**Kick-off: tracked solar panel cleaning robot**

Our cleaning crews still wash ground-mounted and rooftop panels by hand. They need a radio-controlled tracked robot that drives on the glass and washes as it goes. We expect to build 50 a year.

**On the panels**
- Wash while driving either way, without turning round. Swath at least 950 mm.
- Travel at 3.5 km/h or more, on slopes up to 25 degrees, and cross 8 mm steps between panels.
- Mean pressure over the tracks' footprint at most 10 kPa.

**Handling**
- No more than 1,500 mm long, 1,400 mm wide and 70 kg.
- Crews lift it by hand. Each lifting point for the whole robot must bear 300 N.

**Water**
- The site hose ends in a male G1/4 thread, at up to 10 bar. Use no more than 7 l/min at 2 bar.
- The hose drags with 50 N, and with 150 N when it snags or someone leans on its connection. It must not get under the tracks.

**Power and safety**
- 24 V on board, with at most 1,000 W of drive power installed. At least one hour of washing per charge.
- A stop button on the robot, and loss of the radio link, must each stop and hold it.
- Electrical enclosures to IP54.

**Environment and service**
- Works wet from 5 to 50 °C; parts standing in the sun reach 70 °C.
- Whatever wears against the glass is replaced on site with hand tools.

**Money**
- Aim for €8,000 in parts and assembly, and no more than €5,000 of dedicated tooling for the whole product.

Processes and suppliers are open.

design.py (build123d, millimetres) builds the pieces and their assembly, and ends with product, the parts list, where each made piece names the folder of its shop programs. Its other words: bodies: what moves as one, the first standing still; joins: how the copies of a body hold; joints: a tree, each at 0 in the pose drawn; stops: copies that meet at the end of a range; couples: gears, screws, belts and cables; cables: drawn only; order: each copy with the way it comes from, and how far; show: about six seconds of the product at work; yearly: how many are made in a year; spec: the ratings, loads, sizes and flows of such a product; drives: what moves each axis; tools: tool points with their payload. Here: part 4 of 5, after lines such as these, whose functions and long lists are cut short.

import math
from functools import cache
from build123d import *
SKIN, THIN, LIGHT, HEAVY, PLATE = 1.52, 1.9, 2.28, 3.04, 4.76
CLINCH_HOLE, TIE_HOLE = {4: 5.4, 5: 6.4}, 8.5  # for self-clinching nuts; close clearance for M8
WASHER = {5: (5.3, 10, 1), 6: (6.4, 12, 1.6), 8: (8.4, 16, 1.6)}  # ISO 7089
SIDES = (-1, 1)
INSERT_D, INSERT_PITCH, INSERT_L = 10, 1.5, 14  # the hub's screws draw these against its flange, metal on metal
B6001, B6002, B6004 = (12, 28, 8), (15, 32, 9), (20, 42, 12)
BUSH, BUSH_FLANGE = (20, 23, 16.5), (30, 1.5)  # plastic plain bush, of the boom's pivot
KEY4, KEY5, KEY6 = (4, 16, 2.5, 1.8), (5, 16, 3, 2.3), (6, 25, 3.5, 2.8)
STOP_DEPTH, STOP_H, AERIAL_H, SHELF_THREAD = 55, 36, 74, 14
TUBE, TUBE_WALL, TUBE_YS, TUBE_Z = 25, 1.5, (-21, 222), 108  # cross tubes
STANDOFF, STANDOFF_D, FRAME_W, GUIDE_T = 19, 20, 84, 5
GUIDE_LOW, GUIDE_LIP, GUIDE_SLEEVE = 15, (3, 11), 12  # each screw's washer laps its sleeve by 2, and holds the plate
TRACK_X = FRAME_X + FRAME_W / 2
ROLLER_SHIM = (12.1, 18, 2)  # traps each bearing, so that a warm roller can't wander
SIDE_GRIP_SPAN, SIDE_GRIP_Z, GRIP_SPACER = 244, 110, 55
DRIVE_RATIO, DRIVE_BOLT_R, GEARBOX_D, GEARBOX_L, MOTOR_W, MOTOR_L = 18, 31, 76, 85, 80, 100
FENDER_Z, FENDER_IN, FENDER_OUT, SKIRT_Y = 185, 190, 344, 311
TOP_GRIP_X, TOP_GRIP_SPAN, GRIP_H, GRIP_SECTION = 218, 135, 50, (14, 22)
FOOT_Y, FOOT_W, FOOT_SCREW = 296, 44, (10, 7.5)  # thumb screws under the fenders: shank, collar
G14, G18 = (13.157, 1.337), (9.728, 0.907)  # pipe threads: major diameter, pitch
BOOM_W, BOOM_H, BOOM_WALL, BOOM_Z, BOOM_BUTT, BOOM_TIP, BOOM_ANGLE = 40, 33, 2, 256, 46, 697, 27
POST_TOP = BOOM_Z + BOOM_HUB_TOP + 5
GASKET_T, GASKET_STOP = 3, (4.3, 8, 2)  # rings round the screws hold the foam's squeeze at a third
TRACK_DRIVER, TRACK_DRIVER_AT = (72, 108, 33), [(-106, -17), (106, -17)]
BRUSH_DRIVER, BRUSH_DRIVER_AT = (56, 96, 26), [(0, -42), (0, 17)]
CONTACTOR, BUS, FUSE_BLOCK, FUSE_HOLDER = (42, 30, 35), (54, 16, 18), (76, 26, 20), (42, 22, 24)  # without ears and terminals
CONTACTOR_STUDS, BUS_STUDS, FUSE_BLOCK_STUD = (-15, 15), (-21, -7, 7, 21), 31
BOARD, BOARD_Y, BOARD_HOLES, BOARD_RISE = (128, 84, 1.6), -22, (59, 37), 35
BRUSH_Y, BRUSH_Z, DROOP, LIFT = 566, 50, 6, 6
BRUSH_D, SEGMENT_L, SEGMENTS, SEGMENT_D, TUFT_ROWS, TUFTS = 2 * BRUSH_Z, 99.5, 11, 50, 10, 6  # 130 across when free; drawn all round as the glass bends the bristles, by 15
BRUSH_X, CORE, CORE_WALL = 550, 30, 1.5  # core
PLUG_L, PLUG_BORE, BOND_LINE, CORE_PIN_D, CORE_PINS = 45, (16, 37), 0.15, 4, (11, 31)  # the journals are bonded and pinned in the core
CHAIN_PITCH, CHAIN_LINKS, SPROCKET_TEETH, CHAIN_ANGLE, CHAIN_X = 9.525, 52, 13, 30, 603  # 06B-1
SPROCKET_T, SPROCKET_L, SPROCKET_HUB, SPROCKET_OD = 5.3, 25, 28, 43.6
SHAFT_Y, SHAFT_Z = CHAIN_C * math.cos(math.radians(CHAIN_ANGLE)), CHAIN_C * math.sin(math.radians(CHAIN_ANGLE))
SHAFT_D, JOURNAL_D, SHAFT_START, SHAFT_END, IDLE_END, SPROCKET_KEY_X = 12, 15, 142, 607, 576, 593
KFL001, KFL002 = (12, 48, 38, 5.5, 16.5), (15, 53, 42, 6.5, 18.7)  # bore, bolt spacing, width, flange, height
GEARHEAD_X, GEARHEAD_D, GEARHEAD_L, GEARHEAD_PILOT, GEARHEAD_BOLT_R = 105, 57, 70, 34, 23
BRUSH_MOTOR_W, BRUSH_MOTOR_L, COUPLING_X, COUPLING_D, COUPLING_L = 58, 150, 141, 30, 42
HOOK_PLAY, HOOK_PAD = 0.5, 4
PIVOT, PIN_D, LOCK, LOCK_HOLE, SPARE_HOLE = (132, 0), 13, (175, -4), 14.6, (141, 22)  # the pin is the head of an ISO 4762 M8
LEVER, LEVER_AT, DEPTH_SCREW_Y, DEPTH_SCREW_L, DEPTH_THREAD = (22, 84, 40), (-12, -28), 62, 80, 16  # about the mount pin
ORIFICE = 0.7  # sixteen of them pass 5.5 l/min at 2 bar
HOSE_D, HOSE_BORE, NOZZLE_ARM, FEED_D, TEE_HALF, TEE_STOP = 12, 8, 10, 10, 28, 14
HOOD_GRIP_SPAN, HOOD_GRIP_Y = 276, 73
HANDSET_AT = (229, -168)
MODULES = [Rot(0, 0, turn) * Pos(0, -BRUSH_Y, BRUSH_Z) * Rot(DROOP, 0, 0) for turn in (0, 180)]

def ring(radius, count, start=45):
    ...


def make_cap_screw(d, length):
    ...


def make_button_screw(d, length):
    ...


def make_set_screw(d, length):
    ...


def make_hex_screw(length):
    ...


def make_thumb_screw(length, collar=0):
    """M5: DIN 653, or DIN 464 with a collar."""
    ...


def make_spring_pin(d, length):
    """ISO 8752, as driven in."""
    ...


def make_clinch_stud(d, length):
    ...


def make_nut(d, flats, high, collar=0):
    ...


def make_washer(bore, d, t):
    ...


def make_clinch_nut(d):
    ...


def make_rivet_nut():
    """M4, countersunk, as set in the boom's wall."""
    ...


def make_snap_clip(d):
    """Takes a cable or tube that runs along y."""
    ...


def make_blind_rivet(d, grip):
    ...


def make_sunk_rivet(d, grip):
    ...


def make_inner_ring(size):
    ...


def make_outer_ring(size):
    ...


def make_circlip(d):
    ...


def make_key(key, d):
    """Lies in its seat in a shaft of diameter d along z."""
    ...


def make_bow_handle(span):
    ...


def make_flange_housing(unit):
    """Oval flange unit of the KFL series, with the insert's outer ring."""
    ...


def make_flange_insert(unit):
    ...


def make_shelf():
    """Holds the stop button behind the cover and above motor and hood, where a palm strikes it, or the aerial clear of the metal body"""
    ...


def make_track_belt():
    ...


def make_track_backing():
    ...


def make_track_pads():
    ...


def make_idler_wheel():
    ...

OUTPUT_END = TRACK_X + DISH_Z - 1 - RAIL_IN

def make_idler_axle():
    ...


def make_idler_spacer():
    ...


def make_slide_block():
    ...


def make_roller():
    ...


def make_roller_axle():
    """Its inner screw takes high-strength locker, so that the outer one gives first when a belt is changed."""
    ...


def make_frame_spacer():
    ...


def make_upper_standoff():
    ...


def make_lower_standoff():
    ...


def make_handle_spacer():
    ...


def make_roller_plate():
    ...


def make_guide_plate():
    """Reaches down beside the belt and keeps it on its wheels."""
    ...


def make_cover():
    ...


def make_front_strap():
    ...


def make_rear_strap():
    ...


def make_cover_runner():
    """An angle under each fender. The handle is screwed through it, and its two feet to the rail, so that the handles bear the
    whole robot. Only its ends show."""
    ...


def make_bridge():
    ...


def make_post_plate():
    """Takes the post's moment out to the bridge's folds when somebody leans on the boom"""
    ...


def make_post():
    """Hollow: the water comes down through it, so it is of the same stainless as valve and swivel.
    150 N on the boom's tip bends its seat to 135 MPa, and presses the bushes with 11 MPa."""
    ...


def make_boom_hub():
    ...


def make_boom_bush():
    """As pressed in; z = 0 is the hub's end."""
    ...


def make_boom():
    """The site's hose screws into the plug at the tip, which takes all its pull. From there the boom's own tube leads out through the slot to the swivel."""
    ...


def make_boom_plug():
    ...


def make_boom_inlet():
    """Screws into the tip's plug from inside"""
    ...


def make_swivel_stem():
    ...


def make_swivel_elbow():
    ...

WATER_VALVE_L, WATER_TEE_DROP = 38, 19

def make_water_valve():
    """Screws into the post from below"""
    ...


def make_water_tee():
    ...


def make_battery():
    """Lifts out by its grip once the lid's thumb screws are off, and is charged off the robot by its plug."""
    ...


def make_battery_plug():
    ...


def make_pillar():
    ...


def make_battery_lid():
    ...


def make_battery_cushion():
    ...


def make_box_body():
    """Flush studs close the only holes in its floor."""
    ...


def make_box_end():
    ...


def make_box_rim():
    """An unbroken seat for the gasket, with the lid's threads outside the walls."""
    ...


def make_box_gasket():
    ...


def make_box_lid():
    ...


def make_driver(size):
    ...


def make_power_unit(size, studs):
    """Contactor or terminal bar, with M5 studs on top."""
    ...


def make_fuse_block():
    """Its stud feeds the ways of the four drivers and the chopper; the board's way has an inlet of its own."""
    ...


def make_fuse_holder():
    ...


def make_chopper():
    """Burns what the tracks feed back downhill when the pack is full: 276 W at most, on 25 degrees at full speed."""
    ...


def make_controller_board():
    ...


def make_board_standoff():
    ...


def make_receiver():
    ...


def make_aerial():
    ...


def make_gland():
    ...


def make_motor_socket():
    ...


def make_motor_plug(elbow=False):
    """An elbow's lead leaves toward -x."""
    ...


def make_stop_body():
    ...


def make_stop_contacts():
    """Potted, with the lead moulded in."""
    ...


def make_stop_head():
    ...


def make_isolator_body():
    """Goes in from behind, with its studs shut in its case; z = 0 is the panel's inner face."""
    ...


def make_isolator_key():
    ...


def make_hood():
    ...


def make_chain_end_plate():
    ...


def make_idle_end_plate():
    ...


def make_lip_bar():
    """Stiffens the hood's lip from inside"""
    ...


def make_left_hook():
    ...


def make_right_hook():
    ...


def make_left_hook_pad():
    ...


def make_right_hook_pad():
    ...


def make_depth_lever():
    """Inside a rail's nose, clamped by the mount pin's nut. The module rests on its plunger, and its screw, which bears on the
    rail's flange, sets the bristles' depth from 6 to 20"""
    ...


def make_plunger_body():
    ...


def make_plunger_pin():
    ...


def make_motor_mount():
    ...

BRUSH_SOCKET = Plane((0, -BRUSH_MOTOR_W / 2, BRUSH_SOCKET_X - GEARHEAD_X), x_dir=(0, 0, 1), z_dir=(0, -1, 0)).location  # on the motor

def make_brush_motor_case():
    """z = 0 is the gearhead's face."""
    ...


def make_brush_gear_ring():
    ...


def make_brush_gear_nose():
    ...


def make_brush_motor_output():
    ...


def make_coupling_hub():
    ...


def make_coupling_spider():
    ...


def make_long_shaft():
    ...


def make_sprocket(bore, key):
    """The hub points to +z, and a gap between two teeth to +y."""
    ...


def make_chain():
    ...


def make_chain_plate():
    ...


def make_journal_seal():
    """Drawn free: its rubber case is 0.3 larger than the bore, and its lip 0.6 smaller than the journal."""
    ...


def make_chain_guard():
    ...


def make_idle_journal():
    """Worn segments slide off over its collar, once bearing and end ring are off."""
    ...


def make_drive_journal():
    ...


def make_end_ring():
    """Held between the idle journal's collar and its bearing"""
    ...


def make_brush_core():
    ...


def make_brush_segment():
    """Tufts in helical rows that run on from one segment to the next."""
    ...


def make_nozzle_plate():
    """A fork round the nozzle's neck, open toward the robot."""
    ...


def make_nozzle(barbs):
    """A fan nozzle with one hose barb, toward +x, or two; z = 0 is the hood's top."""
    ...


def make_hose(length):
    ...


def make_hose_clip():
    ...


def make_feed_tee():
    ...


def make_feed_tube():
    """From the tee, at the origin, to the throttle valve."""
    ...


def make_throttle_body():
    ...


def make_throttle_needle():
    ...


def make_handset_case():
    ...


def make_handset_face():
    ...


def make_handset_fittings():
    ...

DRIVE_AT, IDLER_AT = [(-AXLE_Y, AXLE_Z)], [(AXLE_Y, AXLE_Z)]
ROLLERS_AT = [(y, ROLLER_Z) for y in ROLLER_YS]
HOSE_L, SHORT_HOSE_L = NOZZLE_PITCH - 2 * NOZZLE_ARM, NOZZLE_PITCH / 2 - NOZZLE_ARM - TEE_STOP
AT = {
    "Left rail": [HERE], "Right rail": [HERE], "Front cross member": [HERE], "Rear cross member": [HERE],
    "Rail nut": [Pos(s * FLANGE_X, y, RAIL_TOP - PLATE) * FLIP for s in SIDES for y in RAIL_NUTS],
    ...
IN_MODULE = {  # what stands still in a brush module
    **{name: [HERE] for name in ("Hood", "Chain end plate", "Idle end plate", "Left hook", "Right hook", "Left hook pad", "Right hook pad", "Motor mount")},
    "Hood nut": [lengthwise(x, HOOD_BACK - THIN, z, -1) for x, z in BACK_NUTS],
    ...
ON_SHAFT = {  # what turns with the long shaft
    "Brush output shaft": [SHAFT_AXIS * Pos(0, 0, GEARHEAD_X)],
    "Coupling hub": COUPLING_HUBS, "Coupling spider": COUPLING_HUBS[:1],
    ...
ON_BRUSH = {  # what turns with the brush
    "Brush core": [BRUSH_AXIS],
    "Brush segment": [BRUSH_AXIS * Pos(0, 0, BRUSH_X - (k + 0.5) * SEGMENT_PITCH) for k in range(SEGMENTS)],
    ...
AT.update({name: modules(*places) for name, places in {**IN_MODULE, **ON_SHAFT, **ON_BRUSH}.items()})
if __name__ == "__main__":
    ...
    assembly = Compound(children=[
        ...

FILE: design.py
        *[place * make_button_screw(6, 16) for place in AT["Wheel screw"]],  # Wheel screw
        *[place * make_idler_wheel() for place in AT["Idler wheel"]],  # Idler wheel
        *[place * make_idler_axle() for place in AT["Idler axle"]],  # Idler axle
        *[place * make_inner_ring(B6002) for place in AT["Idler bearing inner"]],  # Idler bearing inner
        *[place * make_outer_ring(B6002) for place in AT["Idler bearing outer"]],  # Idler bearing outer
        *[place * make_idler_spacer() for place in AT["Idler spacer"]],  # Idler spacer
        *[place * make_circlip(15) for place in AT["Idler circlip"]],  # Idler circlip
        *[place * make_slide_block() for place in AT["Slide block"]],  # Slide block
        *[place * make_cap_screw(10, 45) for place in AT["Axle screw"]],  # Axle screw
        *[place * make_hex_screw(35) for place in AT["Jack screw"]],  # Jack screw
        *[place * make_nut(6, 10, 5.2) for place in AT["Jack locknut"]],  # Jack locknut
        *[place * make_track_belt() for place in AT["Track belt"]],  # Track belt
        *[place * make_track_backing() for place in AT["Track backing"]],  # Track backing
        *[place * make_track_pads() for place in AT["Track pads"]],  # Track pads
        *[place * make_roller() for place in AT["Roller"]],  # Roller
        *[place * make_roller_axle() for place in AT["Roller axle"]],  # Roller axle
        *[place * make_inner_ring(B6001) for place in AT["Roller bearing inner"]],  # Roller bearing inner
        *[place * make_outer_ring(B6001) for place in AT["Roller bearing outer"]],  # Roller bearing outer
        *[place * make_washer(*ROLLER_SHIM) for place in AT["Roller shim"]],  # Roller shim
        *[place * make_roller_plate() for place in AT["Roller plate"]],  # Roller plate
        *[place * make_guide_plate() for place in AT["Guide plate"]],  # Guide plate
        *[place * make_blind_rivet(3, GUIDE_T + SKIN) for place in AT["Guide rivet"]],  # Guide rivet
        *[place * make_washer(TIE_HOLE, GUIDE_SLEEVE - 0.1, GUIDE_T) for place in AT["Guide sleeve"]],  # Guide sleeve
        *[place * make_frame_spacer() for place in AT["Frame spacer"]],  # Frame spacer
        *[place * make_upper_standoff() for place in AT["Upper standoff"]],  # Upper standoff
        *[place * make_lower_standoff() for place in AT["Lower standoff"]],  # Lower standoff
        *[place * make_washer(*WASHER[8]) for place in AT["Inner roller washer"]],  # Inner roller washer
        *[place * make_washer(*WASHER[8]) for place in AT["Outer roller washer"]],  # Outer roller washer
        *[place * make_cap_screw(8, 20) for place in AT["Inner roller screw"]],  # Inner roller screw
        *[place * make_cap_screw(8, 20) for place in AT["Outer roller screw"]],  # Outer roller screw
        *[place * make_cap_screw(8, 40) for place in AT["Roller frame screw"]],  # Roller frame screw
        *[place * make_handle_spacer() for place in AT["Handle spacer"]],  # Handle spacer
        *[place * make_bow_handle(SIDE_GRIP_SPAN) for place in AT["Side handle"]],  # Side handle
        *[place * make_cap_screw(6, 70) for place in AT["Side handle screw"]],  # Side handle screw
        *[place * make_depth_lever() for place in AT["Depth lever"]],  # Depth lever
        *[place * make_cap_screw(8, 40) for place in AT["Mount pin"]],  # Mount pin
        *[place * make_nut(8, 13, 6.8, 2.4) for place in AT["Mount pin nut"]],  # Mount pin nut
        *[place * make_plunger_body() for place in AT["Plunger body"]],  # Plunger body
        *[place * make_plunger_pin() for place in AT["Plunger pin"]],  # Plunger pin

        *[place * make_hex_screw(DEPTH_SCREW_L) for place in AT["Depth screw"]],  # Depth screw
        *[place * make_nut(6, 10, 5.2) for place in AT["Depth locknut"]],  # Depth locknut
        *[place * make_battery() for place in AT["Battery"]],  # Battery
        *[place * make_battery_plug() for place in AT["Battery plug"]],  # Battery plug
        *[place * make_pillar() for place in AT["Pillar"]],  # Pillar
        *[place * make_button_screw(5, 12) for place in AT["Pillar screw"]],  # Pillar screw
        *[place * make_thumb_screw(12) for place in AT["Thumb screw"]],  # Thumb screw
        *[place * make_battery_lid() for place in AT["Battery lid"]],  # Battery lid
        *[place * make_battery_cushion() for place in AT["Battery cushion"]],  # Battery cushion
        *[place * make_fuse_holder() for place in AT["Fuse holder"]],  # Fuse holder
        *[place * make_cap_screw(5, 10) for place in AT["Fuse screw"]],  # Fuse screw
        *[place * make_chopper() for place in AT["Chopper"]],  # Chopper
        *[place * make_cap_screw(5, 10) for place in AT["Chopper screw"]],  # Chopper screw
        *[place * make_box_body() for place in AT["Box body"]],  # Box body
        *[place * make_box_end() for place in AT["Box end"]],  # Box end
        *[place * make_box_rim() for place in AT["Box rim"]],  # Box rim
        *[place * make_cap_screw(5, 8) for place in AT["Box screw"]],  # Box screw
        *[place * make_driver(TRACK_DRIVER) for place in AT["Track driver"]],  # Track driver
        *[place * make_driver(BRUSH_DRIVER) for place in AT["Brush driver"]],  # Brush driver
        *[place * make_power_unit(CONTACTOR, CONTACTOR_STUDS) for place in AT["Contactor"]],  # Contactor
        *[place * make_power_unit(BUS, BUS_STUDS) for place in AT["Terminal bar"]],  # Terminal bar
        *[place * make_fuse_block() for place in AT["Fuse block"]],  # Fuse block
        *[place * make_clinch_stud(4, 12) for place in AT["Unit stud"]],  # Unit stud
        *[place * make_nut(4, 7, 3.2, 1.8) for place in AT["Unit nut"]],  # Unit nut
        *[place * make_clinch_stud(3, 8) for place in AT["Board stud"]],  # Board stud
        *[place * make_board_standoff() for place in AT["Board standoff"]],  # Board standoff
        *[place * make_controller_board() for place in AT["Controller board"]],  # Controller board
        *[place * make_cap_screw(3, 6) for place in AT["Board screw"]],  # Board screw
        *[place * make_receiver() for place in AT["Receiver"]],  # Receiver
        *[place * make_motor_socket() for place in AT["Motor socket"]],  # Motor socket
        *[place * make_nut(20, 26, 5) for place in AT["Socket nut"]],  # Socket nut
        *[place * make_motor_plug() for place in AT["Motor plug"]],  # Motor plug
        *[place * make_gland() for place in AT["Gland"]],  # Gland
        *[place * make_nut(16, 22, 4.5) for place in AT["Gland nut"]],  # Gland nut
        *[place * make_box_gasket() for place in AT["Box gasket"]],  # Box gasket
        *[place * make_washer(*GASKET_STOP) for place in AT["Gasket stop"]],  # Gasket stop
        *[place * make_box_lid() for place in AT["Box lid"]],  # Box lid
        *[place * make_button_screw(4, 10) for place in AT["Box lid screw"]],  # Box lid screw
        *[place * make_shelf() for place in AT["Shelf"]],  # Shelf
        *[place * make_blind_rivet(4, 2 * HEAVY) for place in AT["Shelf rivet"]],  # Shelf rivet
        *[place * make_aerial() for place in AT["Aerial"]],  # Aerial
        *[place * make_stop_body() for place in AT["Stop button body"]],  # Stop button body
        *[place * make_stop_head() for place in AT["Stop button head"]],  # Stop button head
        *[place * make_stop_contacts() for place in AT["Stop button contacts"]],  # Stop button contacts
        *[place * make_isolator_body() for place in AT["Isolator body"]],  # Isolator body
        *[place * make_isolator_key() for place in AT["Isolator key"]],  # Isolator key
        *[place * make_nut(22, 27, 6) for place in AT["Switch nut"]],  # Switch nut
        *[place * make_snap_clip(8) for place in AT["Cable clip"]],  # Cable clip
        *[place * make_snap_clip(FEED_D) for place in AT["Water tube clip"]],  # Water tube clip
        *[place * make_blind_rivet(4, THIN + TUBE_WALL) for place in AT["Cross tube rivet"]],  # Cross tube rivet
        *[place * make_blind_rivet(4, THIN + HEAVY) for place in AT["Cross member rivet"]],  # Cross member rivet
        *[place * make_bridge() for place in AT["Bridge"]],  # Bridge
        *[place * make_cap_screw(5, 12) for place in AT["Bridge screw"]],  # Bridge screw
        *[place * make_post_plate() for place in AT["Post plate"]],  # Post plate
        *[place * make_clinch_nut(5) for place in AT["Post plate nut"]],  # Post plate nut
        *[place * make_button_screw(5, 12) for place in AT["Post plate screw"]],  # Post plate screw
        *[place * make_post() for place in AT["Post"]],  # Post
        *[place * make_cap_screw(5, 16) for place in AT["Post screw"]],  # Post screw
        *[place * make_water_valve() for place in AT["Water valve"]],  # Water valve
        *[place * make_water_tee() for place in AT["Water tee"]],  # Water tee
        *[place * make_boom() for place in AT["Boom"]],  # Boom
        *[place * make_boom_hub() for place in AT["Boom hub"]],  # Boom hub
        *[place * make_rivet_nut() for place in AT["Boom rivet nut"]],  # Boom rivet nut
        *[place * make_cap_screw(4, 12) for place in AT["Boom hub screw"]],  # Boom hub screw
        *[place * make_boom_bush() for place in AT["Boom bush"]],  # Boom bush
        *[place * make_circlip(BUSH[0]) for place in AT["Boom circlip"]],  # Boom circlip
        *[place * make_boom_plug() for place in AT["Boom plug"]],  # Boom plug
        *[place * make_button_screw(4, 8) for place in AT["Boom plug screw"]],  # Boom plug screw
        *[place * make_boom_inlet() for place in AT["Boom inlet"]],  # Boom inlet
        *[place * make_swivel_stem() for place in AT["Swivel stem"]],  # Swivel stem
        *[place * make_swivel_elbow() for place in AT["Swivel elbow"]],  # Swivel elbow
        *[place * make_cover() for place in AT["Cover"]],  # Cover
        *[place * make_front_strap() for place in AT["Front strap"]],  # Front strap
        *[place * make_rear_strap() for place in AT["Rear strap"]],  # Rear strap
        *[place * make_blind_rivet(4, 2 * SKIN) for place in AT["Cover rivet"]],  # Cover rivet
        *[place * make_cover_runner() for place in AT["Cover runner"]],  # Cover runner
        *[place * make_thumb_screw(*FOOT_SCREW) for place in AT["Cover screw"]],  # Cover screw
        *[place * make_bow_handle(TOP_GRIP_SPAN) for place in AT["Cover handle"]],  # Cover handle
        *[place * make_button_screw(6, 16) for place in AT["Cover handle screw"]],  # Cover handle screw
        *[place * make_handset_case() for place in AT["Handset case"]],  # Handset case
        *[place * make_handset_face() for place in AT["Handset face"]],  # Handset face
        *[place * make_handset_fittings() for place in AT["Handset fittings"]],  # Handset fittings
        *[place * make_hood() for place in AT["Hood"]],  # Hood
        *[place * make_chain_end_plate() for place in AT["Chain end plate"]],  # Chain end plate
        *[place * make_idle_end_plate() for place in AT["Idle end plate"]],  # Idle end plate
        *[place * make_left_hook() for place in AT["Left hook"]],  # Left hook
        *[place * make_right_hook() for place in AT["Right hook"]],  # Right hook
        *[place * make_left_hook_pad() for place in AT["Left hook pad"]],  # Left hook pad
        *[place * make_right_hook_pad() for place in AT["Right hook pad"]],  # Right hook pad
        *[place * make_motor_mount() for place in AT["Motor mount"]],  # Motor mount
        *[place * make_clinch_nut(5) for place in AT["Hood nut"]],  # Hood nut
        *[place * make_clinch_nut(5) for place in AT["End plate nut"]],  # End plate nut
        *[place * make_washer(*WASHER[5]) for place in AT["Hood washer"]],  # Hood washer
        *[place * make_cap_screw(5, 10) for place in AT["Hood screw"]],  # Hood screw
        *[place * make_lip_bar() for place in AT["Lip bar"]],  # Lip bar
        *[place * make_cap_screw(5, 10) for place in AT["Bracket screw"]],  # Bracket screw
        *[place * make_sunk_rivet(3, HOOK_PAD + LIGHT) for place in AT["Hook pad rivet"]],  # Hook pad rivet
        *[place * make_bow_handle(HOOD_GRIP_SPAN) for place in AT["Hood handle"]],  # Hood handle
        *[place * make_button_screw(6, 12) for place in AT["Hood handle screw"]],  # Hood handle screw
        *[place * make_brush_motor_case() for place in AT["Brush motor"]],  # Brush motor
        *[place * make_brush_gear_ring() for place in AT["Brush gear ring"]],  # Brush gear ring
        *[place * make_brush_gear_nose() for place in AT["Brush gear nose"]],  # Brush gear nose
        *[place * make_cap_screw(4, 12) for place in AT["Gearhead screw"]],  # Gearhead screw
        *[place * make_motor_plug(elbow=True) for place in AT["Module plug"]],  # Module plug
        *[place * make_flange_housing(KFL002) for place in AT["Brush bearing housing"]],  # Brush bearing housing
        *[place * make_flange_housing(KFL001) for place in AT["Shaft bearing housing"]],  # Shaft bearing housing
        *[place * make_cap_screw(6, 20) for place in AT["Chain plate screw"]],  # Chain plate screw
        *[place * make_washer(*WASHER[6]) for place in AT["Idle bearing washer"]],  # Idle bearing washer
        *[place * make_cap_screw(6, 20) for place in AT["Idle bearing screw"]],  # Idle bearing screw
        *[place * make_cap_screw(6, 16) for place in AT["Bearing screw"]],  # Bearing screw
        *[place * make_nut(6, 10, 5.2, 1.8) for place in AT["Bearing nut"]],  # Bearing nut
        *[place * make_chain_plate() for place in AT["Chain plate"]],  # Chain plate
        *[place * make_journal_seal() for place in AT["Journal seal"]],  # Journal seal
        *[place * make_chain() for place in AT["Chain"]],  # Chain
        *[place * make_chain_guard() for place in AT["Chain guard"]],  # Chain guard
        *[place * make_clinch_nut(4) for place in AT["Guard nut"]],  # Guard nut
        *[place * make_nut(4, 7, 3.2, 1.8) for place in AT["Guard locknut"]],  # Guard locknut
        *[place * make_cap_screw(4, 35) for place in AT["Guard screw"]],  # Guard screw
        *[place * make_nozzle_plate() for place in AT["Nozzle plate"]],  # Nozzle plate
        *[place * make_clinch_nut(4) for place in AT["Nozzle plate nut"]],  # Nozzle plate nut
        *[place * make_cap_screw(4, 8) for place in AT["Nozzle plate screw"]],  # Nozzle plate screw
        *[place * make_nozzle(2) for place in AT["Nozzle"]],  # Nozzle
        *[place * make_nozzle(1) for place in AT["End nozzle"]],  # End nozzle
        *[place * make_nut(10, 16, 5) for place in AT["Nozzle nut"]],  # Nozzle nut
        *[place * make_hose(HOSE_L) for place in AT["Hose"]],  # Hose
        *[place * make_hose(SHORT_HOSE_L) for place in AT["Short hose"]],  # Short hose
        *[place * make_hose_clip() for place in AT["Hose clip"]],  # Hose clip
        *[place * make_feed_tee() for place in AT["Feed tee"]],  # Feed tee
        *[place * make_feed_tube() for place in AT["Feed tube"]],  # Feed tube
        *[place * make_throttle_body() for place in AT["Throttle body"]],  # Throttle body
        *[place * make_throttle_needle() for place in AT["Throttle needle"]],  # Throttle needle
        *[place * make_brush_motor_output() for place in AT["Brush output shaft"]],  # Brush output shaft
        *[place * make_coupling_hub() for place in AT["Coupling hub"]],  # Coupling hub
        *[place * make_coupling_spider() for place in AT["Coupling spider"]],  # Coupling spider
        *[place * make_set_screw(4, 8) for place in AT["Coupling screw"]],  # Coupling screw
        *[place * make_long_shaft() for place in AT["Long shaft"]],  # Long shaft
        *[place * make_key(KEY4, SHAFT_D) for place in AT["Shaft key"]],  # Shaft key
        *[place * make_flange_insert(KFL001) for place in AT["Shaft bearing insert"]],  # Shaft bearing insert
        *[place * make_set_screw(4, 4) for place in AT["Shaft insert screw"]],  # Shaft insert screw
        *[place * make_sprocket(SHAFT_D, KEY4) for place in AT["Shaft sprocket"]],  # Shaft sprocket
        *[place * make_set_screw(5, 8) for place in AT["Shaft sprocket screw"]],  # Shaft sprocket screw
        *[place * make_brush_core() for place in AT["Brush core"]],  # Brush core
        *[place * make_brush_segment() for place in AT["Brush segment"]],  # Brush segment
        *[place * make_idle_journal() for place in AT["Idle journal"]],  # Idle journal
        *[place * make_drive_journal() for place in AT["Drive journal"]],  # Drive journal
        *[place * make_spring_pin(CORE_PIN_D, CORE) for place in AT["Journal pin"]],  # Journal pin
        *[place * make_end_ring() for place in AT["End ring"]],  # End ring
        *[place * make_flange_insert(KFL002) for place in AT["Brush bearing insert"]],  # Brush bearing insert
        *[place * make_set_screw(4, 4) for place in AT["Brush insert screw"]],  # Brush insert screw
        *[place * make_key(KEY5, JOURNAL_D) for place in AT["Brush key"]],  # Brush key
        *[place * make_sprocket(JOURNAL_D, KEY5) for place in AT["Brush sprocket"]],  # Brush sprocket
        *[place * make_set_screw(5, 6) for place in AT["Brush sprocket screw"]],  # Brush sprocket screw
    ])


# ======== the product

def names(piece, k=0, shares=1):
    """The copies of a piece, or the k-th of so many equal shares of them."""
    count = len(AT[piece]) // shares
    return [f"{piece}-{k * count + n + 1}" for n in range(count)]


def half(k, *pieces):
    """The copies on one side, or in one module."""
    return [copy for piece in pieces for copy in names(piece, k, 2)]


def every(*pieces):
    return [copy for piece in pieces for copy in names(piece)]


def one(piece, k, n=0):
    return half(k, piece)[n]


def point(place, *local):
    return [round(v, 3) for v in (place * Pos(*local)).position]


def heading(place, *local):
    return [round(v, 6) for v in (place * Pos(*local)).position - place.position]


def put(copies, way=(0, 0, 1), travel=60):
    return [{"put": copies if isinstance(copies, list) else [copies], "from": list(way), "travel": travel}]


def fit(copies, travel=45, way=(0, 0, 1)):
    """Each copy comes in along its own z, as a screw does."""
    ways = {}
    for copy in copies if isinstance(copies, list) else [copies]:
        piece, _, n = copy.rpartition("-")
        ways.setdefault(tuple(heading(AT[piece][int(n) - 1], *way)), []).append(copy)
    return [step for way, alike in ways.items() for step in put(alike, way, travel)]


def group(name, steps, way=(0, 0, 1), travel=100):
    return [{"group": name, "steps": [{"put": steps[0]["put"]} if "put" in steps[0] else steps[0], *steps[1:]]}, *put("@" + name, way, travel)]


def bearing(piece, n):
    return [f"{piece} inner-{n}", f"{piece} outer-{n}"]


def thread(male, d, pitch, a, b):
    return {"male": male, "d": d, "pitch": pitch, "from": list(a), "to": list(b)}


def made(folder, material, finish):
    return {"folder": folder, "material": material, "finish": finish}


def unit(name, material, finish, grams, *threads, **more):
    return {"bought": name, "material": material, "finish": finish, "grams": grams, **({"threads": list(threads)} if threads else {}), **more}


def handle(span, grams):
    return unit(f"bow handle, oval aluminium, {span} between M6 holes", "aluminium 6063-T6", "black paint", grams, *[thread(False, 6, 1, (s * span / 2, 0, 0), (s * span / 2, 0, 15)) for s in SIDES])


SHEET_AL, BAR_AL, SHEET_SS, BAR_SS, POM = "aluminium 5052-H32", "aluminium 6061-T6", "stainless steel 304", "stainless steel 303", "acetal (POM)"
TRACK_DRIVE = "planetary gearbox 18:1 with brushless motor 24 V 350 W, Hall sensors and 2 N m spring brake, 1.25 kN radial, IP54"
BRUSH_DRIVE = "brushless planetary gear motor 24 V 150 W, 10:1, IP54, with Hall sensors and a keyed M20 socket"
TRACK = "timing belt round-tooth 8 mm, 80 wide, endless, 1536 long, polyester cord of 1.6 kN at 1 % stretch, with 24 bonded rubber pads"
COUPLING, PLUNGER_UNIT = "jaw coupling D30 L42, bores 12 with keyways", "index plunger M16x1.5, pin 10, travel 8, with rest position, stainless"
PACK = "LiFePO4 battery 24 V 20 Ah, with protection board for 60 A (100 A for 10 s), thermistor and booted 120 A plug, IP64"
SWIVEL, THROTTLE = "rotary push-in elbow G1/8, 10 mm tube, 10 bar", "in-line throttle valve, push-in 10 mm, 10 bar"
STOP = "emergency stop button 22 mm, 40 mm head, twist release, 2 NC, potted with its lead, IP67 front and rear"
ISOLATOR = "battery isolator switch 24 V 100 A, 22 mm hole, in a sealed case with two glands, IP67"
HANDSET = "radio handset 2.4 GHz, 10 channels"
KFL_12, KFL_15 = "oval flange bearing unit KFL001, shaft 12, stainless insert", "oval flange bearing unit KFL002, shaft 15, stainless insert"
MADE = {
    (SHEET_SS, "stainless steel"): ["Roller plate", "Wheel cap", "Left hook", "Right hook", "End ring"],
    (SHEET_AL, "aluminium"): ["Left rail", "Right rail", "Front cross member", "Rear cross member", "Tray", "Cover", "Front strap", "Rear strap", "Cover runner", "Bridge", "Post plate",
                              "Battery lid", "Box body", "Box end", "Box rim", "Box lid", "Hood", "Chain end plate", "Idle end plate", "Motor mount", "Chain plate", "Nozzle plate", "Shelf"],
    (BAR_AL, "aluminium"): ["Bearing housing", "Slide block", "Frame spacer", "Upper standoff", "Lower standoff", "Handle spacer", "Depth lever", "Pillar", "Boom hub", "Boom plug", "Lip bar",
                            "Cap sleeve", "Idler spacer"],
    ("aluminium 6063-T6", "aluminium"): ["Boom", "Brush core"],
    ("stainless steel 304", "blackened stainless steel"): ["Post"],
    (BAR_SS, "stainless steel"): ["Drive hub", "Idler axle", "Roller axle", "Long shaft", "Idle journal", "Drive journal"],
    ("mild steel S235", "zinc steel"): ["Cross tube", "Tube plate"],
    (POM, "white plastic"): ["Drive wheel", "Idler wheel", "Roller", "Guide plate", "Left hook pad", "Right hook pad"],
    ("PA12", "white plastic"): ["Chain guard"],
    ("foam", "black foam"): ["Box gasket", "Battery cushion"],
    ("FR4", "green"): ["Controller board"],
}
STANDARD = {  # fasteners are A2 stainless
    "Jack locknut": "ISO4032 M6", "End plate nut": "CLINCH M5", "Nozzle plate nut": "CLINCH M4", "Rail nut": "CLINCH M5", "Guard nut": "CLINCH M4",
    "Post plate nut": "CLINCH M5", "Post plate screw": "ISO7380 M5x12", "Unit stud": "STUD M4x12", "Unit nut": "ISO10511 M4", "Board stud": "STUD M3x8",
    "Cross member nut": "CLINCH M5", "Cross member screw": "ISO7380 M5x12", "Tube screw": "ISO7380 M5x10", "Tray nut": "CLINCH M5", "Tray screw": "ISO7380 M5x12",
    "Gearbox screw": "ISO4762 M6x20", "Hub screw": "ISO10642 M6x20", "Wheel screw": "ISO7380 M6x16", "Axle screw": "ISO4762 M10x45",
    "Jack screw": "ISO4017 M6x35", "Inner roller screw": "ISO4762 M8x20", "Outer roller screw": "ISO4762 M8x20", "Roller frame screw": "ISO4762 M8x40",
    "Side handle screw": "ISO4762 M6x70", "Mount pin": "ISO4762 M8x40", "Mount pin nut": "ISO7040 M8", "Depth screw": "ISO4017 M6x80", "Depth locknut": "ISO4032 M6",
    "Pillar screw": "ISO7380 M5x12", "Box screw": "ISO4762 M5x8", "Fuse screw": "ISO4762 M5x10", "Board screw": "ISO4762 M3x6", "Box lid screw": "ISO7380 M4x10",
    "Guard locknut": "ISO10511 M4", "Bridge screw": "ISO4762 M5x12", "Post screw": "ISO4762 M5x16", "Boom hub screw": "ISO4762 M4x12",
    "Boom plug screw": "ISO7380 M4x8", "Cover handle screw": "ISO7380 M6x16", "Hood nut": "CLINCH M5", "Hood screw": "ISO4762 M5x10",
    "Bracket screw": "ISO4762 M5x10", "Hood handle screw": "ISO7380 M6x12", "Gearhead screw": "ISO4762 M4x12",
    "Chain plate screw": "ISO4762 M6x20", "Bearing screw": "ISO4762 M6x16", "Bearing nut": "ISO7040 M6", "Guard screw": "ISO4762 M4x35",
    "Nozzle plate screw": "ISO4762 M4x8", "Nozzle nut": "ISO4035 M10x1", "Coupling screw": "ISO4026 M4x8", "Shaft insert screw": "ISO4026 M4x4",
    "Shaft sprocket screw": "ISO4026 M5x8", "Brush insert screw": "ISO4026 M4x4", "Brush sprocket screw": "ISO4026 M5x6",
    "Inner roller washer": "ISO7089 M8", "Outer roller washer": "ISO7089 M8", "Hood washer": "ISO7089 M5", "Idle bearing washer": "ISO7089 M6",
    "Idle bearing screw": "ISO4762 M6x20", "Chopper screw": "ISO4762 M5x10",
}
# The bearings that stand in the wet are stainless and sealed: S6002-2RS and S6001-2RS, of 440C
BEARINGS = {"Drive bearing": ("6004", "bearing steel 100Cr6"), "Idler bearing": ("6002", "stainless steel 420"), "Roller bearing": ("6001", "stainless steel 420")}
PIECES = {
    **{name: made(name.lower().replace(" ", "_"), *kind) for kind, pieces in MADE.items() for name in pieces},
    **{name: {"bought": size, "finish": "stainless steel"} for name, size in STANDARD.items()},
    **{f"{name} {part}": {"bought": f"BEARING {size}", "material": steel, "finish": finish}
       for name, (size, steel) in BEARINGS.items() for part, finish in (("inner", "stainless steel" if "stainless" in steel else "bright steel"), ("outer", "black rubber"))},
    "Track gearbox": unit(TRACK_DRIVE, "steel", "grey steel", 900, *[thread(False, 6, 1, (u, v, 0), (u, v, -14)) for u, v in ring(DRIVE_BOLT_R, 4)]),
    "Track output shaft": unit(TRACK_DRIVE, "steel", "bright steel", 450, thread(False, 6, 1, (0, 0, OUTPUT_END), (0, 0, OUTPUT_END - 17))),
    "Track motor": unit(TRACK_DRIVE, "aluminium", "black paint", 1150),
    "Track rotor": unit(TRACK_DRIVE, "steel", "bright steel", 500),
    "Track brake": unit(TRACK_DRIVE, "steel", "zinc steel", 600),
    "Track belt": unit(TRACK, "TPU", "white plastic", 560, flexible=True),
    "Track backing": unit(TRACK, "rubber NR", "black rubber", 110), "Track pads": unit(TRACK, "rubber NR", "black rubber", 900),
    "Shaft seal": unit("shaft seal 30 x 42 x 7, NBR", "rubber NBR", "black rubber", 8),
    "Journal seal": unit("sealing ring G 15 x 21 x 3, NBR", "rubber NBR", "black rubber", 1),
    "Journal pin": unit("slotted spring pin ISO 8752 4 x 30, heavy duty, stainless", "stainless spring steel 301", "stainless steel", 1.8),
    "Wheel insert": unit("threaded insert for plastics M6, outside M10, 14 long, stainless", "stainless steel 303", "stainless steel", 4.5,
                         thread(True, INSERT_D, INSERT_PITCH, (0, 0, 0), (0, 0, -INSERT_L)), thread(False, 6, 1, (0, 0, 0), (0, 0, -INSERT_L))),
    "Wheel key": unit("parallel key DIN6885 A 6 x 6 x 25", "steel C45", "steel", 7),
    "Shaft key": unit("parallel key DIN6885 A 4 x 4 x 16, stainless", "stainless steel 316", "stainless steel", 2),
    "Brush key": unit("parallel key DIN6885 A 5 x 5 x 16, stainless", "stainless steel 316", "stainless steel", 3),
    "Idler circlip": unit("shaft circlip DIN 471 15 x 1, groove 14.3 x 1.1", "stainless spring steel 301", "blackened steel", 0.7, flexible=True),
    "Boom circlip": unit("shaft circlip DIN 471 20 x 1.2, groove 19 x 1.3", "stainless spring steel 301", "stainless steel", 1.3, flexible=True),
    "Boom bush": unit("flanged plain bush 20 x 23 x 16.5, flange 30, plastic", "acetal (POM)", "dark grey plastic", 3),
    "Boom inlet": unit("push-in fitting G1/4, 10 mm tube, straight, 10 bar", "brass", "nickel", 28, thread(True, *G14, (0, 0, 0), (0, 0, -7))),
    "Thumb screw": unit("knurled thumb screw M5 x 12, low, head 20 x 4", "stainless steel 303", "stainless steel", 11, thread(True, 5, 0.8, (0, 0, 0), (0, 0, -12))),
    "Shelf rivet": unit("blind rivet 4 x 12, stainless, grip 6 to 8", "stainless steel 304", "stainless steel", 1.6, set=True),
    "Guide rivet": unit("closed-end blind rivet 3 x 10, stainless, grip 5 to 7", "stainless steel 304", "stainless steel", 0.9, set=True),
    "Cover rivet": unit("closed-end blind rivet 4 x 9.5, aluminium, grip 3 to 5", "aluminium", "aluminium", 0.5, set=True),
    "Hook pad rivet": unit("countersunk blind rivet 3 x 10, stainless, grip 5 to 7", "stainless steel 304", "stainless steel", 0.7, set=True),
    **{name: unit("blind rivet 4 x 10, stainless, grip 3 to 6", "stainless steel 304", "stainless steel", 1.4, set=True) for name in ("Cross tube rivet", "Cross member rivet")},
    "Roller shim": unit("support washer DIN 988 12 x 18 x 2, stainless", "stainless steel 304", "stainless steel", 2.2),
    "Gasket stop": unit("spacer ring 4.3 x 8 x 2, stainless", "stainless steel 304", "stainless steel", 0.6),
    "Guide sleeve": unit("compression limiter 8.5 x 12 x 5, stainless", "stainless steel 304", "stainless steel", 2.2),
    "Boom rivet nut": unit("countersunk rivet nut M4, body 6, grip 1.5 to 3", "stainless steel 304", "stainless steel", 1.3, thread(False, 4, 0.7, (0, 0, 0), (0, 0, -9)), set=True),
    "Cable clip": unit("snap-in cable clip for 6 to 8 mm, nylon", "PA6", "black plastic", 1.2),
    "Water tube clip": unit("snap-in tube clip for 10 mm, nylon", "PA6", "black plastic", 1.3),
    "Cover screw": unit("knurled thumb screw M5 x 10, with collar, head 20 x 11.5", "stainless steel 303", "stainless steel", 15, thread(True, 5, 0.8, (0, 0, 0), (0, 0, -FOOT_SCREW[0]))),
    "Side handle": handle(SIDE_GRIP_SPAN, 150), "Cover handle": handle(TOP_GRIP_SPAN, 100), "Hood handle": handle(HOOD_GRIP_SPAN, 165),
    "Plunger body": unit(PLUNGER_UNIT, "stainless steel 303", "stainless steel", 35, thread(True, 16, 1.5, (0, 0, -1), (0, 0, -26))),
    "Plunger pin": unit(PLUNGER_UNIT, "stainless steel 303", "dark grey plastic", 35),
    "Battery": unit(PACK, "ABS", "black plastic", 4400), "Battery plug": unit(PACK, "PC", "grey plastic", 90),
    "Track driver": unit("brushless motor driver 24 V, 20 A, 40 A peak, Hall inputs, isolated ready contact", "aluminium", "black paint", 280),
    "Brush driver": unit("brushless motor driver 24 V, 10 A, 15 A peak, Hall inputs", "aluminium", "black paint", 130),
    "Contactor": unit("DC contactor 24 V coil 2 W, 100 A", "PBT-GF30 V0", "black plastic", 90),
    "Chopper": unit("braking chopper for a 24 V bus, clamps at 31 V, with its 3.3 ohm resistor, 9.4 A for 20 s, potted with its lead, IP65", "aluminium", "aluminium", 250),
    "Fuse holder": unit("sealed MIDI fuse holder, IP67, with fuse 60 A 58 V", "PBT-GF30 V0", "red plastic", 35),
    "Terminal bar": unit("single-pole terminal bar 100 A, four M5 studs at 14", "PBT-GF30 V0", "black plastic", 60),
    "Fuse block": unit("blade fuse block 100 A 32 V, split bus 5 + 1, with fuses 30, 15, 15, 30, 15 and 5 A", "PBT-GF30 V0", "black plastic", 80),
    "Receiver": unit("radio receiver 2.4 GHz, 5 V, one-wire serial port with telemetry", "ABS", "dark grey plastic", 12),
    "Aerial": unit("flexible whip aerial 2.4 GHz, M22 bulkhead, with its coaxial lead, IP67", "TPE", "black plastic", 25, thread(True, 22, 1.5, (0, 0, 0), (0, 0, -SHELF_THREAD))),
    "Board standoff": unit("hexagon standoff M3 x 35, tapped at both ends", "stainless steel 303", "stainless steel", 6, thread(False, 3, 0.5, (0, 0, 0), (0, 0, 8)), thread(False, 3, 0.5, (0, 0, BOARD_RISE), (0, 0, BOARD_RISE - 8))),
    "Motor socket": unit("keyed panel socket M20, 3 x 30 A and 7 signal contacts, IP67", "PA6", "black plastic", 18, thread(True, 20, 1.5, (0, 0, 0), (0, 0, -14)), thread(True, 20, 1, (0, 0, 4), (0, 0, 12))),
    "Motor plug": unit("keyed cable plug M20, 3 x 30 A and 7 signal contacts, IP67", "PA6", "blue plastic", 24, thread(False, 20, 1, (0, 0, 4), (0, 0, 12))),
    "Module plug": unit("keyed elbow plug M20, 3 x 30 A and 7 signal contacts, IP67", "PA6", "black plastic", 28, thread(False, 20, 1, (0, 0, 4), (0, 0, 12))),
    "Socket nut": unit("locknut M20 x 1.5, nylon", "PA6", "black plastic", 2, thread(False, 20, 1.5, (0, 0, 0), (0, 0, 5))),
    "Gland": unit("cable gland M16 x 1.5, cable 4.5 to 9 mm, nylon, IP68", "PA6", "light grey plastic", 7, thread(True, 16, 1.5, (0, 0, 0), (0, 0, -8))),
    "Gland nut": unit("locknut M16 x 1.5, nylon", "PA6", "light grey plastic", 1.3, thread(False, 16, 1.5, (0, 0, 0), (0, 0, 4.5))),
    "Stop button body": unit(STOP, "PA6", "yellow plastic", 15, thread(True, 22, 1.5, (0, 0, 0), (0, 0, -SHELF_THREAD))), "Stop button head": unit(STOP, "PA6", "red plastic", 14),
    "Stop button contacts": unit(STOP, "PA6", "black plastic", 25),
    "Isolator body": unit(ISOLATOR, "PA6", "black plastic", 160, thread(True, 22, 1.5, (0, 0, 0), (0, 0, 14))), "Isolator key": unit(ISOLATOR, "PA6", "black plastic", 9),
    "Switch nut": unit("panel nut M22 x 1.5, nylon", "PA6", "grey plastic", 4, thread(False, 22, 1.5, (0, 0, 0), (0, 0, 6))),
    "Water valve": unit("solenoid water valve 2/2, G1/4, 24 V 5 W, 10 bar", "stainless steel 304", "stainless steel", 260, thread(True, *G14, (0, 0, 0), (0, 0, 9)),
                        thread(False, *G14, (0, 0, -WATER_VALVE_L), (0, 0, 11 - WATER_VALVE_L))),
    "Water tee": unit("push-in branch tee G1/4, 10 mm tube, 10 bar", "PBT", "black plastic", 35, thread(True, *G14, (0, 0, 0), (0, 0, 9))),
    "Swivel stem": unit(SWIVEL, "stainless steel 304", "stainless steel", 25, thread(True, *G18, (0, 0, 0), (0, 0, -7))), "Swivel elbow": unit(SWIVEL, "PBT", "black plastic", 12),
    "Handset case": unit(HANDSET, "ABS", "black plastic", 700), "Handset face": unit(HANDSET, "ABS", "#dcbfa8 paint", 110), "Handset fittings": unit(HANDSET, "steel", "chrome", 40),
    "Brush motor": unit(BRUSH_DRIVE, "aluminium", "black paint", 1250, thread(True, 20, 1, point(BRUSH_SOCKET, 0, 0, 4), point(BRUSH_SOCKET, 0, 0, 12))),
    "Brush gear ring": unit(BRUSH_DRIVE, "steel", "#a59c82 paint", 330),
    "Brush gear nose": unit(BRUSH_DRIVE, "aluminium", "black paint", 130, *[thread(False, 4, 0.7, (u, v, 0), (u, v, -10)) for u, v in ring(GEARHEAD_BOLT_R, 4)]),
    "Brush output shaft": unit(BRUSH_DRIVE, "steel", "bright steel", 220),
    "Coupling hub": unit(COUPLING, "aluminium 6061-T6", "aluminium", 28, thread(False, 4, 0.7, (0, COUPLING_D / 2, -13), (0, SHAFT_D / 2, -13))),
    "Coupling spider": unit(COUPLING, "TPU", "#8e1c24 plastic", 4),
    "Brush bearing housing": unit(KFL_15, "zinc", "grey steel", 75), "Shaft bearing housing": unit(KFL_12, "zinc", "grey steel", 55),
    **{name: unit(kind, "stainless steel 420", "bright steel", 25, thread(False, 4, 0.7, (0, size[0] / 2 + 4, size[4] - 3), (0, size[0] / 2, size[4] - 3)))
       for name, kind, size in (("Brush bearing insert", KFL_15, KFL002), ("Shaft bearing insert", KFL_12, KFL001))},
    **{name: unit(f"sprocket 06B-1, {SPROCKET_TEETH} teeth, bore {bore}, keyway {key[0]}, stainless", "stainless steel 304", "stainless steel", grams,
                  thread(False, 5, 0.8, (0, SPROCKET_HUB / 2, SPROCKET_L / 2), (0, bore / 2, SPROCKET_L / 2)))
       for name, bore, key, grams in (("Brush sprocket", JOURNAL_D, KEY5, 106), ("Shaft sprocket", SHAFT_D, KEY4, 119))},
    "Chain": unit(f"roller chain 06B-1, simplex, {CHAIN_LINKS} pitches, nickel-plated", "steel", "nickel", 203),
    "Brush segment": unit(f"roller brush segment, PP hub {SEGMENT_L} long, helical rows of 0.2 nylon filament, square bore 30", "PP", "black plastic", 105),
    **{name: unit(f"fan nozzle 110 degrees, orifice {ORIFICE}, M10 x 1, with {barbs} for 8 mm hose", "PA6", "black plastic", 8, thread(True, 10, 1, (0, 0, 0), (0, 0, -11)))
       for name, barbs in (("Nozzle", "two barbs"), ("End nozzle", "one barb"))},
    "Hose": unit("clear PU hose 12 x 8, 10 bar, 126 long", "TPU", "#e6e2c8 plastic", 10), "Short hose": unit("clear PU hose 12 x 8, 10 bar, 49 long", "TPU", "#e6e2c8 plastic", 4),
    "Hose clip": unit("spring hose clip 12, stainless", "stainless spring steel 301", "stainless steel", 4),
    "Feed tee": unit("push-in reducing tee 12-10-12, 10 bar", "acetal (POM)", "white plastic", 20),
    "Feed tube": unit("PE tube 10 x 6.5, 10 bar, 100 long", "LDPE", "white plastic", 4),
    "Throttle body": unit(THROTTLE, "PBT", "white plastic", 34, thread(False, 6, 0.5, (0, 0, 7), (0, 0, 17))),
    "Throttle needle": unit(THROTTLE, "stainless steel 304", "stainless steel", 13, thread(True, 6, 0.5, (0, 0, 7), (0, 0, 17))),
}

SIDE_NAMES, END_NAMES = ("right", "left"), ("front", "rear")
bodies = {"frame": []}
joints, couples, drives, stops, joins = [], [], [], [], []


def hinge(name, on, copies, at, axis=(1, 0, 0), **more):
    bodies[name] = copies
    joints.append({"name": name, "type": "hinge", "on": on, "moves": name, "at": list(at), "axis": list(axis), **more})


def join(kind, firsts, seconds):
    """Each of firsts with its share of seconds."""
    joins.extend([copy, firsts[n * len(firsts) // len(seconds)], kind] for n, copy in enumerate(seconds))


for k, side in enumerate(SIDE_NAMES):
    x = SIDES[k] * TRACK_X
    turning = half(k, "Drive wheel", "Wheel insert", "Drive hub", "Hub screw", "Wheel key", "Cap sleeve", "Wheel cap", "Wheel screw", "Track output shaft", "Drive bearing inner")
    hinge(f"{side} track", "frame", turning, (x, *DRIVE_AT[0]))
    hinge(f"{side} rotor", "frame", half(k, "Track rotor"), (x, *DRIVE_AT[0]))
    hinge(f"{side} idler", "frame", half(k, "Idler wheel", "Idler bearing outer"), (x, *IDLER_AT[0]))
    couples.append({"follows": f"{side} rotor", "drive": f"{side} track", "ratio": DRIVE_RATIO, "between": half(k, "Track rotor", "Track output shaft"), "unit": True})
    couples.append({"follows": f"{side} idler", "drive": f"{side} track", "between": half(k, "Idler wheel", "Drive wheel"), "belt": one("Track belt", k)})
    for n, at in enumerate(ROLLERS_AT):
        hinge(f"{side} roller {n + 1}", "frame", [one("Roller", k, n), *half(k, "Roller bearing outer")[2 * n:2 * n + 2]], (x, *at))
        couples.append({"follows": f"{side} roller {n + 1}", "drive": f"{side} track", "between": [one("Roller", k, n), one("Drive wheel", k)], "belt": one("Track belt", k)})
    # 350 W at 3000 rpm through 18:1 gives 18 N m, of which the gearbox is rated for 15; 167 rpm moves the belt at 4.2 km/h
    drives.append({"joint": f"{side} track", "by": half(k, "Track motor", "Track rotor"), "rated": 15, "peak": 30, "speed": 1000, "brake": True})

for k, end in enumerate(END_NAMES):
    module = MODULES[k]
    along = heading(module, 1, 0, 0)
    # the module hangs on its pins and plungers, and rides up over a frame until its hooks meet the rails' horns; it lifts off only once they are drawn
    hinge(f"{end} mount", "frame", half(k, *IN_MODULE), point(module, 0, *PIVOT), heading(module, -1, 0, 0), range=[0, LIFT], holds_by="load", lifts_off=True)
    stops += [{"joint": f"{end} mount", "at": angle, "between": [one("Left hook", k), other]} for angle, other in ((0, one("Plunger pin", k, 1)), (LIFT, f"{SIDE_NAMES[1 - k].title()} rail-1"))]
    hinge(f"{end} shaft", f"{end} mount", half(k, *ON_SHAFT), point(module, 0, SHAFT_Y, SHAFT_Z), along)
    hinge(f"{end} brush", f"{end} mount", half(k, *ON_BRUSH), point(module, 0, 0, 0), along)
    couples.append({"follows": f"{end} brush", "drive": f"{end} shaft", "between": half(k, "Brush sprocket", "Shaft sprocket"), "belt": one("Chain", k)})
    # 150 W at 3000 rpm through 10:1
    drives.append({"joint": f"{end} shaft", "by": half(k, "Brush motor", "Brush output shaft"), "rated": 4.3, "peak": 8, "speed": 1800})
    hoses = half(k, "Hose")[:3] + half(k, "Short hose") + half(k, "Hose")[3:]
    nozzles = [one("End nozzle", k), *half(k, "Nozzle"), one("End nozzle", k, 1)]
    ends = [hoses[n] for n in (0, 0, 1, 1, 2, 2, 3, 4, 5, 5, 6, 6, 7, 7)]
    join("press", half(k, "Idle end plate", "Chain end plate"), half(k, "End plate nut"))
    join("press", half(k, "Chain end plate"), half(k, "Guard nut"))
    join("glue", half(k, "Brush core"), half(k, "Idle journal", "Drive journal"))  # epoxy, cured with both journals in V-blocks; it also keeps the water from between the two metals
    join("press", half(k, "Idle journal", "Drive journal"), half(k, "Journal pin"))
    join("press", half(k, "Brush core"), half(k, "Journal pin"))
    join("clamp", ends, half(k, "Hose clip"))
    join("press", [nozzles[(n + 1) // 2] for n in range(len(ends))], ends)
    join("press", half(k, "Feed tee"), half(k, "Short hose", "Feed tube"))  # the collets of push-in fittings grip these tubes
    join("press", half(k, "Feed tube"), half(k, "Throttle body"))

hinge("boom", "frame", every("Boom", "Boom hub", "Boom rivet nut", "Boom hub screw", "Boom bush", "Boom plug", "Boom plug screw", "Boom inlet"), (0, 0, BOOM_Z), (0, 0, 1))
hinge("swivel", "frame", every("Swivel elbow"), (0, 0, POST_TOP), (0, 0, 1))
bodies["handset"] = every("Handset case", "Handset face", "Handset fittings")
joints.append({"name": "handset", "type": "slide", "on": "frame", "moves": "handset", "at": [*HANDSET_AT, FENDER_Z], "axis": [0, 0, 1], "range": [0, 200], "loose": True})

join("weld", names("Cross tube"), names("Tube plate"))  # TIG fillets
join("weld", names("Box body"), every("Box end", "Box rim"))  # TIG, watertight
join("weld", names("Box rim"), names("Box end"))
join("weld", names("Cover"), names("Cover runner"))  # spot welds
join("snap", names("Battery"), names("Battery plug"))
for first, second in (("Roller", "Roller bearing outer"), ("Idler wheel", "Idler bearing outer"), ("Drive wheel", "Drive hub"), ("Bearing housing", "Shaft seal"),
                      ("Chain plate", "Journal seal"), ("Boom hub", "Boom bush")):
    join("press", names(first), names(second))
# self-clinching nuts and studs are squeezed in until the sheet flows into their grooves
for first, second in (("Tray", "Tray nut"), ("Hood", "Hood nut"), ("Hood", "Nozzle plate nut"), ("Post plate", "Post plate nut"), ("Box body", "Unit stud"), ("Box body", "Board stud")):
    join("press", names(first), names(second))
join("press", every("Right rail", "Left rail"), names("Rail nut"))
join("press", 2 * every("Front cross member", "Rear cross member"), names("Cross member nut"))
join("glue", names("Battery lid"), names("Battery cushion"))
join("glue", ["Track driver-2"], names("Receiver"))  # with double-sided foam tape


def rail_steps(k):
    out = (SIDES[k], 0, 0)
    return group(f"{SIDE_NAMES[k]} side", [
        *put(f"{SIDE_NAMES[k].title()} rail-1"), *fit(half(k, "Rail nut"), 15),
        *put(half(k, "Track gearbox", "Track output shaft", "Track motor", "Track rotor", "Track brake"), (-SIDES[k], 0, 0), 120),
        *fit(half(k, "Bearing housing"), 90), *fit(half(k, "Gearbox screw"))], out, 260)


def track_steps(k):
    side, out = SIDE_NAMES[k], (SIDES[k], 0, 0)
    rollers = [step for n in range(5 * k + 1, 5 * k + 6) for step in group(f"roller {n}", [
        *put(f"Roller-{n}"), *fit(bearing("Roller bearing", 2 * n - 1)), *fit(f"Roller axle-{n}", 100), *fit(bearing("Roller bearing", 2 * n)),
        *fit(names("Roller shim", n - 1, len(AT["Roller"])))], out)]
    plates = [[*put(one("Roller plate", k, n)), *fit(one("Guide plate", k, n)), *fit(names("Guide rivet", 2 * k + n, 4) + names("Guide sleeve", 2 * k + n, 4), 25)] for n in (0, 1)]
    return [
        *fit(bearing("Drive bearing", k + 1), 90), *fit(half(k, "Shaft seal"), 70), *fit(half(k, "Wheel key"), 15, (1, 0, 0)),
        *group(f"{side} drive wheel", [*put(half(k, "Drive wheel")), *fit(half(k, "Wheel insert")), *fit(half(k, "Drive hub"), 50, (0, 0, -1)), *fit(half(k, "Hub screw"))], out),
        *fit(half(k, "Cap sleeve"), 60), *fit(half(k, "Wheel cap")), *fit(half(k, "Wheel screw")),
        *group(f"{side} idler wheel", [*put(half(k, "Idler wheel")), *fit(bearing("Idler bearing", 2 * k + 1)), *fit(half(k, "Idler spacer"), 70), *fit(bearing("Idler bearing", 2 * k + 2)),
                                       *fit(half(k, "Idler axle"), 90, (0, 0, -1)), *fit(half(k, "Idler circlip"))], out),
        {"put": half(k, "Slide block"), "path": [[-SIDES[k] * 45, -6, 0], [0, 0, -90]]}, *fit(half(k, "Axle screw"), 55),
        {"put": half(k, "Jack locknut"), "path": [[-SIDES[k] * 45, 0, 0], [0, -30, 0], [0, 0, -90]]}, *fit(half(k, "Jack screw")),
        *fit(half(k, "Upper standoff", "Lower standoff")),
        *group(f"{side} roller frame", [*plates[0], *rollers, *fit(half(k, "Inner roller washer"), 25), *fit(half(k, "Inner roller screw"), 25)], out, 120),
        *fit(half(k, "Frame spacer"), 100), *fit(half(k, "Roller frame screw"), 90),
        *fit(half(k, "Track belt", "Track backing", "Track pads"), 100),
        *fit(half(k, "Handle spacer"), 110), *fit(half(k, "Side handle"), 60), *fit(half(k, "Side handle screw"), 115),
        *group(f"{side} outer plate", plates[1], out, 40), *fit(half(k, "Outer roller washer"), 30), *fit(half(k, "Outer roller screw"), 30)]


def module_steps(k):
    end, module = END_NAMES[k], MODULES[k]
    along, back, inboard, up, down = (heading(module, *way) for way in ((1, 0, 0), (-1, 0, 0), (0, 1, 0), (0, 0, 1), (0, 0, -1)))
    hoses, clips = half(k, "Hose")[:3] + half(k, "Short hose") + half(k, "Hose")[3:], half(k, "Hose clip")
    fittings = [*half(k, "Nozzle")[:3], one("Feed tee", k), *half(k, "Nozzle")[3:], one("End nozzle", k, 1)]
    line = put(one("End nozzle", k))
    for hose, fitting, on_it in zip(hoses, fittings, ((0, 1), (2, 3), (4, 5), (6,), (7,), (8, 9), (10, 11), (12, 13))):
        line += [*put(hose, along, 30), *[step for n in on_it for step in put(clips[n], along, 140)], *put(fitting, along, 30)]
    hooks = [step for n, hand in enumerate(("Right", "Left")) for step in group(f"{end} {hand.lower()} hook", [
        *put(half(k, f"{hand} hook")), *put(half(k, f"{hand} hook pad"), heading(module, -SIDES[n], 0, 0), 30), *fit(names("Hook pad rivet", 2 * k + n, 4), 15)], inboard, 40)]
    plates = [step for n, (plate, way) in enumerate((("Idle end plate", back), ("Chain end plate", along))) for step in group(f"{end} {plate.lower()}", [
        *put(half(k, plate)), *fit(names("End plate nut", 2 * k + n, 4) + n * half(k, "Guard nut"), 10)], way, 40)]
    brush = [*put(half(k, "Brush core")), *fit(half(k, "Idle journal", "Drive journal"), 55), *fit(half(k, "Journal pin")),
             *[step for segment in half(k, "Brush segment") for step in put(segment, back, 1150)], *fit(half(k, "End ring")),
             *[step for n in (0, 1) for step in put([one("Brush bearing housing", k, n), one("Brush bearing insert", k, n)], (back, along)[n], 70)], *fit(half(k, "Brush insert screw"), 20)]
    keys = half(k, "Shaft key")
    nuts = [{"put": [nut], "path": [heading(module, -SIDES[n // 2], 0, 0), heading(module, 0, 40 * SIDES[(n + n // 2) % 2], -110)]} for n, nut in enumerate(half(k, "Bearing nut")[:4])]
    shaft = [*put(half(k, "Long shaft")), *put(half(k, "Shaft bearing housing", "Shaft bearing insert"), along, 70), *fit(half(k, "Shaft insert screw"), 20), *fit(keys[1:], 10, (1, 0, 0))]
    return [*group(f"{end} module", [
        *put(half(k, "Hood")), *fit(half(k, "Hood nut", "Nozzle plate nut"), 15), *hooks, *put(half(k, "Motor mount"), inboard, 40), *fit(half(k, "Bracket screw"), 20),
        *fit(half(k, "Nozzle plate"), 20), *fit(half(k, "Nozzle plate screw"), 20), *group(f"{end} spray line", line, up, 40), *fit(half(k, "Nozzle nut"), 20),
        *fit(half(k, "Hood handle"), 70), *fit(half(k, "Hood handle screw"), 20),
        *fit(half(k, "Lip bar"), 20, (0, 0, -1)), *plates, *fit(half(k, "Hood washer"), 20), *fit(half(k, "Hood screw"), 20),
        *put(half(k, "Brush motor", "Brush gear ring", "Brush gear nose", "Brush output shaft"), back, 45), *fit(half(k, "Gearhead screw"), 20),
        *fit(keys[0], 10, (1, 0, 0)), *put(half(k, "Coupling hub", "Coupling spider"), along, 40), *group(f"{end} long shaft", shaft, along, 40), *fit(half(k, "Coupling screw"), 15),
        *group(f"{end} roller brush", brush, down, 120),
        *put(half(k, "Chain plate"), along, 50), *fit(half(k, "Journal seal")),
        *nuts, *fit(half(k, "Idle bearing washer"), 30), *fit(half(k, "Chain plate screw", "Idle bearing screw", "Bearing screw"), 30), *fit(half(k, "Bearing nut")[4:], 12),
        *fit(half(k, "Brush key"), 10, (1, 0, 0)), *put(half(k, "Brush sprocket", "Shaft sprocket"), along, 40), *fit(half(k, "Brush sprocket screw", "Shaft sprocket screw"), 15),
        {"put": half(k, "Chain"), "in_place": "wound"},  # laid on, and closed with its connecting link
        *put(half(k, "Chain guard"), along, 50), *fit(half(k, "Guard screw")), *fit(half(k, "Guard locknut"), 12),
        *put(half(k, "Feed tube"), inboard, 30), *put(half(k, "Throttle body", "Throttle needle"), inboard, 30)], up, 200), *fit(half(k, "Module plug"), 15)]


def mount_steps(k):
    return [*[step for n in (0, 1) for step in group(f"{END_NAMES[k]} depth lever {n + 1}", [
        *put(one("Depth lever", k, n)), *fit(one("Depth screw", k, n), 90), *fit(one("Depth locknut", k, n))], heading(MODULES[k], -SIDES[n], 0, 0), 40)],
        *fit(half(k, "Mount pin")), *fit(half(k, "Mount pin nut"), 20)]


UP, DOWN, BACK = (0, 0, 1), (0, 0, -1), (0, 1, 0)
order = [
    *group("tray", [*put("Tray-1"), *fit(names("Tray nut"))])[:1], {"put": ["@tray"]},
    *[step for n in (0, 1) for step in group(f"cross tube {n + 1}", [*put(one("Cross tube", n)), *fit(half(n, "Tube plate")),
                                                                 *fit(names("Cable clip")[2 * n:2 * n + 2]), *fit(half(n, "Cross tube rivet"))])],
